To: Design
Subject: Kick-off, parallel pliers for jewellers

Jewellers bend and flatten wire and strip with ordinary pliers, which pinch at the back of the jaws and mark the metal. We want hand-held parallel pliers with smooth, flat jaws that press evenly along the work at every opening.

We expect to sell 20,000 a year. Factory cost should be no more than €9 a pair, assembled.

What users need:
- Jaws that open at least 9 mm. Strip wider than the jaws must go in at least 22 mm deep from the tip.
- Jaws no wider than 7 mm, and each tip no more than 2.5 mm high, for work inside rings and settings.
- Under a working squeeze, a gap that varies by no more than 0.1 mm over those 22 mm, at any opening.
- Long wire up to 4 mm thick that can run straight back from the jaws and out between the handles.
- Jaw faces of at least 50 HRC, so that hard wire doesn't score them.
- One hand to open and close the tool. The span over the grips, wide open, must stay under 95 mm.
- A closed length of no more than 145 mm, to fit the bench rack, and a mass of no more than 140 g.

Loads: take a firm squeeze as 200 N on each grip, centred 65 mm behind the handles' main pivot. It must give at least 600 N at the jaws. With the work at the very tip, the same squeeze must leave no measurable permanent set.

The tool lives on a bench beside a torch, with damp hands, flux and polishing dust. Users will oil it. It connects to no other equipment.

Processes and suppliers are open. Please show how the cost aim shaped the choices.

# The design

**What the squeeze does to the jaws**

The hand puts 200 N × 65 mm = 13,000 N·mm into each handle. To give 600 N, the points that carry the jaws may lie at most 13,000 / 600 = 21.7 mm ahead of the main pivot, measured along the tool. The hard case is work at the very tip, because it tries to tilt the jaw as well as push it away.

**Keeping the faces parallel**

A plain lap joint is cheapest. With its pivot 44 mm behind the tip, though, a 9 mm opening at the tip is only 4.5 mm at a point 22 mm further back. That rules it out.

Instead, each jaw is a separate piece held at two points. It turns on a screw at the front of one handle, and its slotted tail rides on a pin in the other handle, behind the fulcrum. As the handles close, screw and pin move inward almost alike, so the jaw travels without turning.

The screw's arm is 19.6 mm. A 24 mm arm would give only 563 N when shut. A 14 mm arm would need 24° of swing per handle for 9 mm, and from the same closed position the grips would spread to 100 mm. At 19.6 mm, each handle swings 17.5° for a 10.5 mm opening.

The pin's arm is 18.9 mm and lies 7° out of line with the screw's. A slot parallel to the face would therefore tilt each jaw by about 1.1° over the stroke, or 0.85 mm of gap over 22 mm. Slanting the slot by 4.9° cancels this to within about 0.02 mm at the pin. The pin slides 6.2 mm along it.

**Taking up play before it opens the tips**

Fulcrum, screw and slot each have 0.1 mm of diametral play. Half of each adds up to 0.15 mm at the pin, and I estimate another 0.06 mm of flex at 200 N. Each jaw is therefore set to lean 0.35° toward the work, which is 0.22 mm at the pin when shut. The tips meet first and, near shut, the faces come parallel as they grip. Wide open, the same lean is only 0.18 mm at the pin, 0.03 mm short.

Work at the very tip also bends the jaws themselves. Tapered straight back to the screw, they would add 0.19 mm to the gap. Each jaw therefore reaches its full 12.7 mm depth only 14 mm behind the tip. At 830 N, that cuts the bending ahead of the screws from 0.13 to 0.07 mm for the two jaws together, and the total to about 0.13 mm. It takes some room inside rings: 10 mm behind the tip, each jaw is 9.7 mm deep instead of 6.6 mm.

**A joint that wire can pass through**

One pin across the whole fulcrum would block the wire. Two short rivets on the same axis, one per side, leave the middle open. Their inner heads are 0.7 mm thick in a 6.2 mm fork, so 4.8 mm is free. I also leave out a return spring: a leaf between the grips would stand in the wire's path and add cost. A finger between the grips opens the tool.

**Crossed handles in one thickness of sheet**

Forged handles would need their forks milled. Solid round grips would also add about 41 g (52.8 mm² more section × 50 mm × 2 × 0.00785 g/mm³), taking the tool to about 169 g. Pressed sheet meets the cost aim better, and 20,000 of each handle a year can carry the press tools.

Each handle is one piece of 1.2 mm C45: two cheeks with round ears, a channel behind the fulcrum, and a grip curled into a 10.6 mm tube with a 0.6 mm seam. Bare metal grips suit the torch, and a shallow raised pattern gives hold.

The inner handle passes through the outer one. If the whole outer fork were wider, its jaw would need a 1.35 mm spacer on each side. Instead, the outer cheeks step outward by 1.35 mm only where the handles cross. Both forks are then 6.2 mm wide at screws and pins, and one design each of jaw, pin and screw serves both sides.

**Forces at the joints, wide open**

This is the worst position for the joints. The tip force is 13,000 / 15.6 = 830 N. The pin takes 830 × 26 / 29.2 = 740 N and the screw the sum, 1,570 N. The two fulcrum rivets share 200 + 1,570 + 740 = 2,510 N.

- **Rivet:** 1,255 N on a 5 mm shank is 64 MPa in shear.
- **Screw:** its 4 mm spigot, 1.1 mm long, carries half the load at 785 / 4.4 = 180 MPa bearing pressure.
- **Pin:** 740 N over the 6 mm jaw gives a line pressure of about 1,600 MPa on its 3.5 mm shank, so pin and slot must both be hard.
- **Jaw:** the finger outside the slot is 3.4 mm deep at its root. Shut, 700 × 26 / 35.4 = 514 N acts 6.2 mm from there, giving about 280 MPa.

The handles' worst spot is the edge where the outer cheek's front step meets the throat. I estimate up to 1,270 MPa there, wide open. Soft sheet won't do, so the forks are hardened and tempered to 38 HRC.

**How each piece is made**

- **Handles:** blanked, pressed to a channel, drilled and reamed in line, hardened at the fork only, then curled shut while the grip is still soft, and nickel plated. This asks for one thickness throughout, 1.8 mm inside radii along the channel, and a pattern with sloping flanks that leaves the die.
- **Jaws:** 16MnCr5, blanked, drilled, slotted and milled, then case hardened. Only sides and face are ground, which saves cost. Blackening finishes them.
- **Rivets, pins and screws:** cold headed from C10C, which wastes little metal at 40,000 of each a year. The pins are case hardened except for a soft tail.
- **Bought:** two M4 nuts to ISO 4032.

**Putting it together**

1. Slide the inner handle's fork through the wide part of the outer fork.
2. Enter the fulcrum rivets from inside and roll their ends over outside.
3. Fit the guide pins and rivet their tails, with a spacer in the fork.
4. Slide the jaws in from the front, with their slots round the pins.
5. Fit the screws from opposite sides, run on the nuts and peen the ends.
6. Oil the joints and check opening and alignment.

**Check against the brief**

- **Opening, 9 mm:** met, 10.5 mm at the tips, where the pins reach the slot roots.
- **Depth, 22 mm:** met, at least 26 mm. The ears stay behind the jaw faces.
- **Jaw width and tip height:** met, 6 mm and 2.1 mm.
- **Even gap, 0.1 mm:** missed in the worst case. With the full load on the tip, I estimate that the jaws' own bending adds 0.13 mm and, wide open, the shortfall in lean another 0.05 mm. With work along the face I expect to stay within 0.1 mm, unless screws and pins shift in their seats. Samples must show it. Idle, the jaws toe in by about 0.27 mm over 22 mm. Before release, the jaws' lean must be reset to suit, and how far has to be worked out on samples. The model doesn't have this change yet: it still shows the 0.35° lean. The gap must then be measured with work at the tip and along the face, shut and wide open, since lean that helps the first can spoil the second.
- **Wire, 4 mm:** met, 4.8 mm between the rivet heads.
- **Hardness, 50 HRC:** specified at 57 HRC; to be tested.
- **One-handed use:** to be tested with users. The span is met at 86 mm wide open.
- **Length, 145 mm:** met, 131 mm shut, which is its longest position.
- **Mass, 140 g:** estimated at 128 g; to be weighed.
- **Jaw force, 600 N:** to be tested. Before friction it is 700 N shut and 830 N wide open, so friction may take at most 14% when shut. The losses at fulcrum, screws and slots must be worked out first; if they are higher, the screws must move nearer the fulcrum. The feel also changes over the stroke.
- **No set at 200 N:** to be tested. I expect none measurable at the grips, but the step's corner may yield locally from about 165 N wide open, so it must be strengthened as described below.
- **Bench conditions:** to be tested. The blackened jaws depend on oil.
- **Cost, €9:** not costed. Pressed handles, headed pins, shared parts and no spring serve it, but part prices, press tools and assembly time have yet to be added up.

Two weak spots remain. The step's corner has a finite life, by estimate only 2,000 to 9,000 full squeezes on the tip when wide open, so the outer cheeks must be made deeper there, which isn't drawn yet. How much deeper has to be worked out before release, and the result needs an endurance test. The jaws' side play is 0.2 mm as drawn, and tolerances could take it to about 0.35 mm in part of a lot, so the fork's width needs a closer tolerance.

design.py (build123d, millimetres) builds the pieces and their assembly, and ends with product, the parts list, where each made piece names the folder of its shop programs. Its other words: bodies: what moves as one, the first standing still; joins: how the copies of a body hold; joints: a tree, each at 0 in the pose drawn; holds_by: the pair that keeps a setting, or hand, or load; stops: copies that meet at the end of a range; loops: pins that close a linkage; order: each copy with the way it comes from, and how far; show: about six seconds of the product at work; stands: false if it is held, hung or bolted down; set: formed after fitting; along: threaded on before the wire is fixed; yearly: how many are made in a year; spec: the ratings, loads, sizes and flows of such a product.

FILE: design.py
"""Flat-nose parallel-action pliers, 125 mm: two crossed sheet handles carry two solid jaws."""
from functools import cache
from math import asin, atan2, cos, degrees, hypot, radians, sin, tan

from build123d import *


# Linkage. A handle's origin is the fulcrum; its X runs along the straight part of its back.
POSE = 25                            # angle of each handle's back to the tool's axis
SCREW_AT, PIN_AT = (-19.5, -2), (18.4, 4.2)
FULL_GAP = 10.5                      # jaws wide open
PLAY = 0.1
TOE_IN = 0.35                        # each jaw's lean with its pins centred; gripping takes up play and flex and brings it parallel

# Handles
HANDLE_STEEL = "steel C45"           # soft-annealed strip; the fork is hardened and tempered
SHEET = 1.2
FORK = 6.2                           # width between the cheeks
CHEEK = FORK / 2 + SHEET             # outer face of a cheek
BACK, BACK_R, FOLD_R = 12.5, 3, 1.6
FOLD_X, NECK_X, SEAM_X, BOW_X = 19, 28, 35, 46   # where the back, the neck, the seam and the bow begin
GRIP_D, GRIP_R = 10.6, 5.1           # a round tube, drawn with four narrow flats
BOW_R, BOW_ANGLE = 51, 56
GRIP_Y = BACK - GRIP_D / 2
BOW_AXIS = Axis((BOW_X, GRIP_Y - BOW_R, 0), (0, 0, -1))
SEAM_WIDTH = 2 * CHEEK + (GRIP_D - 2 * CHEEK) * (SEAM_X - NECK_X) / (BOW_X - NECK_X)
NECK = ((NECK_X, -3.5, 2 * CHEEK, BACK_R),       # x, belly, width, corner radius
        (SEAM_X, 0.6, SEAM_WIDTH, 4.1),
        (BOW_X, BACK - GRIP_D, GRIP_D, GRIP_R))
SEAM = 0.6                           # gap between the curled edges
END_X, END_Y = 87, -6.8              # the grip's blunted point and its slanted end
EAR_R, EAR_START = 5.9, 73
THROAT = [(-15, 2.8), (-11, 3.7), (2.5, 10), (FOLD_X, 11)]   # a cheek's two edges, as tangent arcs from the ear
BELLY = [(11, -5.2), (31, 1.2), (SEAM_X + 0.5, 0.5)]
STEP, STEP_SLOPE, STEP_R = SHEET + 0.15, 42, 1.8    # the outer cheeks step out over the inner ones
STEP_FRONT, STEP_REAR = (-13.1, 113), (16.2, 127)   # where the middle of each step crosses X, and its angle
FOLD_LEAN = STEP_FRONT[1] - 90       # the back's front edge is undercut between the cheeks, to clear the open jaw

# Grip pattern
PATTERN_X, PATTERN_PITCH, RINGS = 34.6, 6.1, 8
RING_ANGLE, LATTICE_ANGLE, LATTICE_SLANT = 48, 16, 40   # the same on the underside
RING_D, DASH, RIDGE, RELIEF = 1.8, 1.6, 0.3, 0.2
FLANK = 37                           # flat flanks leave the die

# Jaws. The origin is the pivot hole; the face lies toward -Y.
JAW_T = 6                            # ground on both sides
JAW_H, FACE, NOSE, TIP_H, TAPER_END = 12.7, 6.4, 26, 2.1, -12   # full depth well ahead of the pivot, against bending
TAIL_START, TAIL_END, TAIL_RELIEF, TAIL_ANGLE = 34.8, 39.4, 1.1, 48
CORNER_R, TIP_R = 0.5, 0.3
RIVET_ROOM = 4.2                     # relief for the fulcrum rivets' heads

# Fulcrum rivets, guide pins and pivot screws
RIVET_HOLE, SHOULDER_HOLE = 5, 6     # in the outer and the inner cheek
SHOULDER_D = SHOULDER_HOLE - PLAY
RIVET_HEAD_D, RIVET_HEAD_H = 7.5, 0.7   # inside the fork
RIVET_BORE, BORE_DEPTH, BORE_CONE, RIM_D, RIM_H = 3.5, 0.3, 0.9, 7, 0.8
PIN_D, PIN_TAIL_D = 3.5, 2.5         # case-hardened shank, soft tail
PIN_HEAD_D, PIN_HEAD_H, PIN_DOME = 4.7, 1, 0.4
SCREW_D, THREAD_PITCH = 4, 0.7       # M4
SHANK_HOLE = 5.5                     # in the jaw, and in the cheek under the screw's head
SHANK_D = SHANK_HOLE - PLAY
SPIGOT, UNDERCUT_D = SHEET - PLAY, 3.1   # plain seat in the cheek under the nut, and the thread's relief beyond it
NUT_AF, NUT_H = 7, 3.2               # ISO 4032 M4
HEAD_D, HEAD_H, HEAD_DOME, HEAD_EDGE, DRIVE_W, DRIVE_DEPTH = 7.2, 2.4, 0.9, 0.3, 1, 1.5
PEEN_D, PEEN_H, DIMPLE_D, DIMPLE_H = 5.2, 0.6, 1.8, 0.4
HANGING = (Align.CENTER, Align.CENTER, Align.MAX)


def turned(point, angle):
    return Vector(point).rotate(Axis.Z, angle)


def swing_for(gap):
    """The angle of the handles' backs at which the jaws' tips stand this far apart."""
    return degrees(asin((FACE + gap / 2 + NOSE * sin(radians(TOE_IN))) / hypot(*SCREW_AT)) - atan2(-SCREW_AT[1], -SCREW_AT[0]))


def pin_in_jaw(swing):
    """Where the guide pin stands, seen from the jaw's pivot."""
    screw, pin = turned(SCREW_AT, swing), turned(PIN_AT, swing)
    return turned((pin.X - screw.X, pin.Y + screw.Y), -TOE_IN)


SHUT, OPEN = swing_for(0), swing_for(FULL_GAP)
SLOT_W, SLOT_ROOT = PIN_D + PLAY, pin_in_jaw(OPEN)
SLOT_WAY = (pin_in_jaw(SHUT) - SLOT_ROOT).normalized()   # this slant keeps the faces parallel


def section(x, belly, width, radius, wall):
    """A rounded section of the handle, from its back down to its belly."""
    with BuildSketch(Plane.YZ.offset(x), mode=Mode.PRIVATE) as sketch:
        with Locations(((BACK + belly) / 2, 0)):
            RectangleRounded(BACK - belly - 2 * wall, width - 2 * wall, radius - wall)
    return sketch.sketch.face()


@cache
def handle_body(wall, neck):
    """Channel, neck and bowed grip as one solid, this far under the handle's skin."""
    with BuildPart(mode=Mode.PRIVATE) as body:
        sections = [section(*row, wall) for row in neck]
        loft(sections)
        revolve(sections[-1], BOW_AXIS, BOW_ANGLE)
        extrude(section(NECK_X, -2 * BACK, 2 * CHEEK, BACK_R, wall), 2 * NECK_X, dir=(-1, 0, 0))
    return body.part


def side_outline(belly=BELLY):
    """The handle as seen along the fulcrum."""
    with BuildSketch(mode=Mode.PRIVATE) as outline:
        with BuildLine():
            ear = CenterArc(SCREW_AT, EAR_R, EAR_START, 180)
            for at, way, points in ((ear @ 0, -(ear % 0), THROAT), (ear @ 1, ear % 1, belly)):
                for point in points:
                    arc = TangentArc(at, point, tangent=way)
                    at, way = arc @ 1, arc % 1
            Polyline(THROAT[-1], (FOLD_X, 2 * BACK), (END_X, 2 * BACK), (END_X, END_Y), (belly[-1][0] + 5, END_Y), belly[-1])
        make_face()
        fillet(outline.vertices().sort_by_distance(THROAT[-1])[0], FOLD_R)
    return outline.sketch


def step_band(wall):
    """The part of the outer cheeks between their two slanted steps, this far under the skin."""
    low, run = CHEEK - wall, STEP / tan(radians(STEP_SLOPE))
    top = -run / 2 - wall * tan(radians(STEP_SLOPE / 2))
    with BuildPart(mode=Mode.PRIVATE) as band:
        for (x, angle), way, mode in ((STEP_FRONT, 1, Mode.ADD), (STEP_REAR, -1, Mode.INTERSECT)):
            with BuildSketch(Plane((x, 0), turned((0, way), angle), turned((way, 0), angle))):
                with BuildLine():
                    corners = (-BOW_R, 0), (-BOW_R, low + STEP), (top, low + STEP), (top + run, low), (top + run + SHEET, low), (top + run + SHEET, 0)
                    FilletPolyline(corners, radius=[0, STEP_R + SHEET - wall, STEP_R + wall, 0])
                    mirror(about=Plane.XZ)
                make_face()
            extrude(amount=2 * BACK, both=True, mode=mode)
    return band.part


def on_grip(pitches, angle):
    """The place on the grip's skin so many pitches behind the first ring, and this far round from the crown."""
    along = PATTERN_X + pitches * PATTERN_PITCH
    ray = Axis((min(along, BOW_X - 0.01), GRIP_Y, 0), (0, cos(radians(angle)), sin(radians(angle))))
    point, normal = max(handle_body(0, NECK).find_intersection_points(ray), key=lambda hit: hit[0].Y)
    bow = degrees(max(along - BOW_X, 0) / (BOW_R + GRIP_D / 2 * cos(radians(RING_ANGLE))))
    return Pos(BOW_AXIS.position) * Rot(Z=-bow) * Plane(point - BOW_AXIS.position, Vector(1, 0, 0) - normal * normal.X, normal).location


@cache
def grip_pattern():
    """Raised rings and dashes along both sides of the back, and a lattice between them."""
    depth, run = 5 * RELIEF, 5 * RELIEF / tan(radians(FLANK))
    with BuildPart(mode=Mode.PRIVATE) as ring:
        with Locations((0, 0, RELIEF)):
            Cone((RING_D + RIDGE) / 2 + run, (RING_D + RIDGE) / 2, depth, align=HANGING)
            Cone(0, (RING_D - RIDGE) / 2, (RING_D - RIDGE) / 2 * tan(radians(FLANK)), align=HANGING, mode=Mode.SUBTRACT)
    with BuildPart(mode=Mode.PRIVATE) as dash:
        with BuildSketch(Plane.XY.offset(RELIEF - depth)):
            Rectangle(DASH + 2 * run, RIDGE + 2 * run)
        extrude(amount=depth, taper=90 - FLANK)
    marks = []
    for side in (1, -1):
        marks += [on_grip(i, side * RING_ANGLE) * ring.part for i in range(RINGS)]
        marks += [on_grip(i + 0.5, side * RING_ANGLE) * dash.part for i in range(0, RINGS, 2)]
        marks += [on_grip(i / 2 + 0.25, side * LATTICE_ANGLE) * Rot(Z=-side * (-1) ** i * LATTICE_SLANT) * dash.part for i in range(2 * RINGS - 1)]
    return marks


def handle_holes(fulcrum_hole):
    """Each hole's place, and its size in the upper and in the lower cheek. Shoulders enter through the lower one."""
    return [(SCREW_AT, SCREW_D + PLAY, SHANK_HOLE), (PIN_AT, PIN_TAIL_D, PIN_D + PLAY), ((0, 0), fulcrum_hole, fulcrum_hole)]


def handle(fulcrum_hole, outline, neck=NECK, stepped=False):
    """One sheet: two cheeks, a channel, and a grip that is curled shut along a seam."""
    with BuildPart() as sheet:
        add(handle_body(0, neck))
        if stepped:
            add(step_band(0))
        extrude(outline, GRIP_D, both=True, mode=Mode.INTERSECT)
        add(grip_pattern())
        add(handle_body(SHEET, neck), mode=Mode.SUBTRACT)
        if stepped:
            add(step_band(SHEET), mode=Mode.SUBTRACT)
        with BuildSketch(Plane((FOLD_X, BACK), turned((1, 0), FOLD_LEAN), turned((0, -1), FOLD_LEAN))):
            RectangleRounded(BOW_R, FORK, FOLD_R / 2, align=(Align.MAX, Align.CENTER))
        extrude(amount=2 * BACK, both=True, mode=Mode.SUBTRACT)
        with Locations(BOW_AXIS.position):
            Cylinder(BOW_R, SEAM, mode=Mode.SUBTRACT)
        for at, upper, lower in handle_holes(fulcrum_hole):
            with Locations(at):
                Hole(upper / 2)
                Cylinder(lower / 2, GRIP_D, align=HANGING, mode=Mode.SUBTRACT)
    return sheet.part


def make_inner_handle():
    return handle(SHOULDER_HOLE, side_outline())


def make_outer_handle():
    return handle(RIVET_HOLE, side_outline(), stepped=True)


def jaw_outline(stock=0):
    """Clockwise from the tip, with this much stock on the face."""
    face, tail, top = -FACE - stock, TAIL_RELIEF - FACE, JAW_H - FACE
    fulcrum, notch = -turned(SCREW_AT, SHUT).X, RIVET_ROOM / sin(radians(45))
    corners = [(-NOSE, face, TIP_R), (-NOSE, TIP_H - FACE, TIP_R), (TAPER_END, top, CORNER_R), (TAIL_END, top, CORNER_R),
               (TAIL_END, tail + (TAIL_END - TAIL_START) * tan(radians(TAIL_ANGLE)), CORNER_R), (TAIL_START, tail, CORNER_R),
               (fulcrum + notch - TAIL_RELIEF, tail, CORNER_R), (fulcrum, notch - FACE, RIVET_ROOM), (fulcrum - notch - stock, face, CORNER_R)]
    with BuildLine(mode=Mode.PRIVATE) as outline:
        FilletPolyline([corner[:2] for corner in corners], radius=[corner[2] for corner in corners], close=True)
    return outline.wire()


def make_jaw():
    with BuildPart() as jaw:
        with BuildSketch():
            make_face(jaw_outline().edges())
        extrude(amount=JAW_T / 2, both=True)
        Hole(SHANK_HOLE / 2)
        with BuildSketch():   # guide slot
            SlotCenterPoint(SLOT_ROOT + SLOT_WAY * JAW_H, SLOT_ROOT, SLOT_W)
        extrude(amount=JAW_T, both=True, mode=Mode.SUBTRACT)
    return jaw.part


def make_fulcrum_rivet():
    """As set. The inner cheek turns on the shoulder; the shank fills the outer cheek's hole, and the rolled rim clamps it."""
    foot, head, seat, top = FORK / 2 - RIVET_HEAD_H, FORK / 2, FORK / 2 + STEP, CHEEK + STEP
    with BuildPart() as rivet:
        with BuildSketch(Plane.XZ):
            with BuildLine():
                Polyline((RIVET_BORE / 2, top), (RIVET_BORE / 2, top - BORE_DEPTH), (0, top - BORE_DEPTH - BORE_CONE), (0, foot), (RIVET_HEAD_D / 2, foot), (RIVET_HEAD_D / 2, head),
                         (SHOULDER_D / 2, head), (SHOULDER_D / 2, seat), (RIVET_HOLE / 2, seat), (RIVET_HOLE / 2, top), (RIM_D / 2, top))
                SagittaArc((RIVET_BORE / 2, top), (RIM_D / 2, top), RIM_H)
            make_face()
        revolve()
    return rivet.part


def domed_head(d, height, dome):
    """A round head that stands on the outside of a cheek."""
    with BuildPart(mode=Mode.PRIVATE) as head:
        with BuildSketch(Plane.XZ):
            with BuildLine():
                Polyline((0, CHEEK + height), (0, CHEEK), (d / 2, CHEEK), (d / 2, CHEEK + height - dome))
                TangentArc((0, CHEEK + height), (d / 2, CHEEK + height - dome), tangent=(1, 0))
            make_face()
        revolve()
        fillet(head.edges().filter_by(GeomType.CIRCLE).filter_by_position(Axis.Z, CHEEK + height - dome, CHEEK + height - dome + 0.01), HEAD_EDGE)
    return head.part


def make_guide_pin():
    """As set, over a spacer in the fork: the tail fills its hole, and the lower head clamps that cheek against the shoulder."""
    with BuildPart() as pin:
        add(domed_head(PIN_HEAD_D, PIN_HEAD_H, PIN_DOME))
        mirror(about=Plane.XY)
        with Locations((0, 0, CHEEK)):
            Cylinder(PIN_D / 2, SHEET + FORK, align=HANGING)
            Cylinder(PIN_TAIL_D / 2, 2 * CHEEK, align=HANGING)
    return pin.part


def make_pivot_screw():
    """As set. The jaw turns on the shank; the nut clamps one cheek against its shoulder, and the end is peened over the nut."""
    with BuildPart() as screw:
        add(domed_head(HEAD_D, HEAD_H, HEAD_DOME))
        with Locations((0, 0, CHEEK + HEAD_H)):
            Box(2 * HEAD_D, DRIVE_W, 2 * DRIVE_DEPTH, mode=Mode.SUBTRACT)
        with Locations((0, 0, CHEEK)):
            Cylinder(SHANK_D / 2, SHEET + FORK, align=HANGING)
            Cylinder(SCREW_D / 2, 2 * CHEEK + NUT_H, align=HANGING)
        with BuildSketch(Plane.XY.offset(-FORK / 2 - SPIGOT)):
            Circle(SCREW_D / 2)
            Circle(UNDERCUT_D / 2, mode=Mode.SUBTRACT)
        extrude(amount=-THREAD_PITCH, mode=Mode.SUBTRACT)
        with Locations((0, 0, -CHEEK - NUT_H - PEEN_H / 2)):
            Cylinder(PEEN_D / 2, PEEN_H)
        fillet(screw.edges().sort_by(Axis.Z)[0], HEAD_EDGE)
        with Locations((0, 0, -CHEEK - NUT_H - PEEN_H + DIMPLE_H / 2)):
            Cone(DIMPLE_D / 2, 0, DIMPLE_H, mode=Mode.SUBTRACT)
    return screw.part


def make_nut():
    with BuildPart() as nut:
        with BuildSketch():
            RegularPolygon(NUT_AF / 2, 6, major_radius=False)
        extrude(amount=NUT_H)
        with BuildSketch(Plane.XZ):
            rise = NUT_H / 2 / tan(radians(30))
            Polygon((SCREW_D / 2, 0), (NUT_AF / 2, 0), (NUT_AF / 2 + rise, NUT_H / 2), (NUT_AF / 2, NUT_H), (SCREW_D / 2, NUT_H), align=None)
        revolve(mode=Mode.INTERSECT)
    return nut.part


MID = CHEEK + NUT_H + PEEN_H     # height of the tool's middle plane
FLIP = Rot(X=180)
screw_x, screw_y = turned(SCREW_AT, POSE).X, -turned(SCREW_AT, POSE).Y
pin_x, pin_y = turned(PIN_AT, POSE).X, turned(PIN_AT, POSE).Y

if __name__ == "__main__":
    jaw, rivet, pin, screw, nut = make_jaw(), make_fulcrum_rivet(), make_guide_pin(), make_pivot_screw(), make_nut()
    assembly = Compound(children=[
        Pos(0, 0, MID) * Rot(Z=POSE) * make_inner_handle(),  # Inner handle-1
        Pos(0, 0, MID) * FLIP * Rot(Z=POSE) * make_outer_handle(),  # Outer handle-1
        Pos(screw_x, screw_y, MID) * Rot(Z=TOE_IN) * jaw,  # Jaw-1
        Pos(screw_x, -screw_y, MID) * FLIP * Rot(Z=TOE_IN) * jaw,  # Jaw-2
        Pos(0, 0, MID) * rivet,  # Fulcrum rivet-1
        Pos(0, 0, MID) * FLIP * rivet,  # Fulcrum rivet-2
        Pos(pin_x, pin_y, MID) * FLIP * pin,  # Guide pin-1
        Pos(pin_x, -pin_y, MID) * pin,  # Guide pin-2
        Pos(screw_x, screw_y, MID) * Rot(Z=78) * screw,  # Pivot screw-1
        Pos(screw_x, -screw_y, MID) * FLIP * screw,  # Pivot screw-2
        Pos(screw_x, screw_y, MID - CHEEK) * FLIP * nut,  # Nut-1
        Pos(screw_x, -screw_y, MID + CHEEK) * Rot(Z=40) * nut,  # Nut-2
    ])

UP, DOWN = [0, 0, 1], [0, 0, -1]
SHUT_AT, OPEN_AT = 2 * (POSE - SHUT), 2 * (POSE - OPEN)
GUIDE = turned(SLOT_WAY, TOE_IN)
RIVET_DROP, OFF_PIN = FORK - 2 * RIVET_HEAD_H - PLAY, GUIDE * 8
product = {
    "name": "Flat-nose parallel pliers, 125 mm",
    "yearly": 20000,
    "pieces": {
        "Inner handle": {"folder": "inner_handle", "material": HANDLE_STEEL, "finish": "nickel"},
        "Outer handle": {"folder": "outer_handle", "material": HANDLE_STEEL, "finish": "nickel"},
        "Jaw": {"folder": "jaw", "material": "case-hardening steel 16MnCr5", "finish": "blackened steel"},
        "Fulcrum rivet": {"folder": "fulcrum_rivet", "material": "cold-heading steel C10C", "finish": "nickel", "set": True},
        "Guide pin": {"folder": "guide_pin", "material": "cold-heading steel C10C", "finish": "nickel", "set": True},
        "Pivot screw": {"folder": "pivot_screw", "material": "cold-heading steel C10C", "finish": "nickel", "set": True},
        "Nut": {"bought": "ISO4032 M4", "finish": "zinc steel"},
    },
    "bodies": {
        "inner handle": ["Inner handle-1", "Guide pin-1", "Pivot screw-2", "Nut-2"],
        "outer handle": ["Outer handle-1", "Guide pin-2", "Pivot screw-1", "Nut-1", "Fulcrum rivet-1", "Fulcrum rivet-2"],
        "far jaw": ["Jaw-1"],
        "near jaw": ["Jaw-2"],
    },
    "joins": [["Fulcrum rivet-1", "Outer handle-1", "stake"], ["Fulcrum rivet-2", "Outer handle-1", "stake"],
              ["Guide pin-1", "Inner handle-1", "stake"], ["Guide pin-2", "Outer handle-1", "stake"],
              ["Pivot screw-1", "Nut-1", "stake"], ["Pivot screw-2", "Nut-2", "stake"]],
    "joints": [
        {"name": "squeeze", "type": "hinge", "on": "inner handle", "moves": "outer handle", "at": [0, 0, MID], "axis": UP, "range": [OPEN_AT, SHUT_AT], "holds_by": "hand"},
        {"name": "far pivot", "type": "hinge", "on": "outer handle", "moves": "far jaw", "at": [screw_x, screw_y, MID], "axis": UP},
        {"name": "near pivot", "type": "hinge", "on": "inner handle", "moves": "near jaw", "at": [screw_x, -screw_y, MID], "axis": UP},
    ],
    "loops": [
        {"between": ["far jaw", "inner handle"], "type": "slot", "at": [pin_x, pin_y, MID], "axis": UP, "along": [GUIDE.X, GUIDE.Y, 0]},
        {"between": ["near jaw", "outer handle"], "type": "slot", "at": [pin_x, -pin_y, MID], "axis": UP, "along": [GUIDE.X, -GUIDE.Y, 0]},
    ],
    "stops": [{"joint": "squeeze", "at": SHUT_AT, "between": ["Jaw-1", "Jaw-2"]},
              {"joint": "squeeze", "at": OPEN_AT, "between": ["Guide pin-1", "Jaw-1"]}],   # both pins reach their slots' roots together
    "order": [
        {"put": ["Outer handle-1"]},
        {"put": ["Inner handle-1"], "from": [cos(radians(POSE)), sin(radians(POSE)), 0], "travel": 50},
        {"put": ["Fulcrum rivet-1"], "path": [[0, 0, -RIVET_DROP], [-40, 0, 0]]},
        {"put": ["Fulcrum rivet-2"], "path": [[0, 0, RIVET_DROP], [-40, 0, 0]]},
        {"put": ["Guide pin-1"], "from": DOWN, "travel": 15},
        {"put": ["Guide pin-2"], "from": UP, "travel": 15},
        {"put": ["Jaw-1"], "path": [[-OFF_PIN.X, -OFF_PIN.Y, 0], [-45, 0, 0]]},
        {"put": ["Jaw-2"], "path": [[-OFF_PIN.X, OFF_PIN.Y, 0], [-45, 0, 0]]},
        {"put": ["Pivot screw-1"], "from": UP, "travel": 15},
        {"put": ["Pivot screw-2"], "from": DOWN, "travel": 15},
        {"put": ["Nut-1"], "from": DOWN, "travel": 8},
        {"put": ["Nut-2"], "from": UP, "travel": 8},
    ],
    "show": [{"move": {"squeeze": OPEN_AT}, "seconds": 1}, {"move": {"squeeze": SHUT_AT}, "seconds": 2},
             {"move": {"squeeze": OPEN_AT}, "seconds": 2}, {"move": {"squeeze": 0}, "seconds": 1}],
    "stands": False,   # held in the hand
    "spec": {"size": [125, 72, None], "grams": 128, "loads": [{"joint": "squeeze", "newtons": 200}]},
}
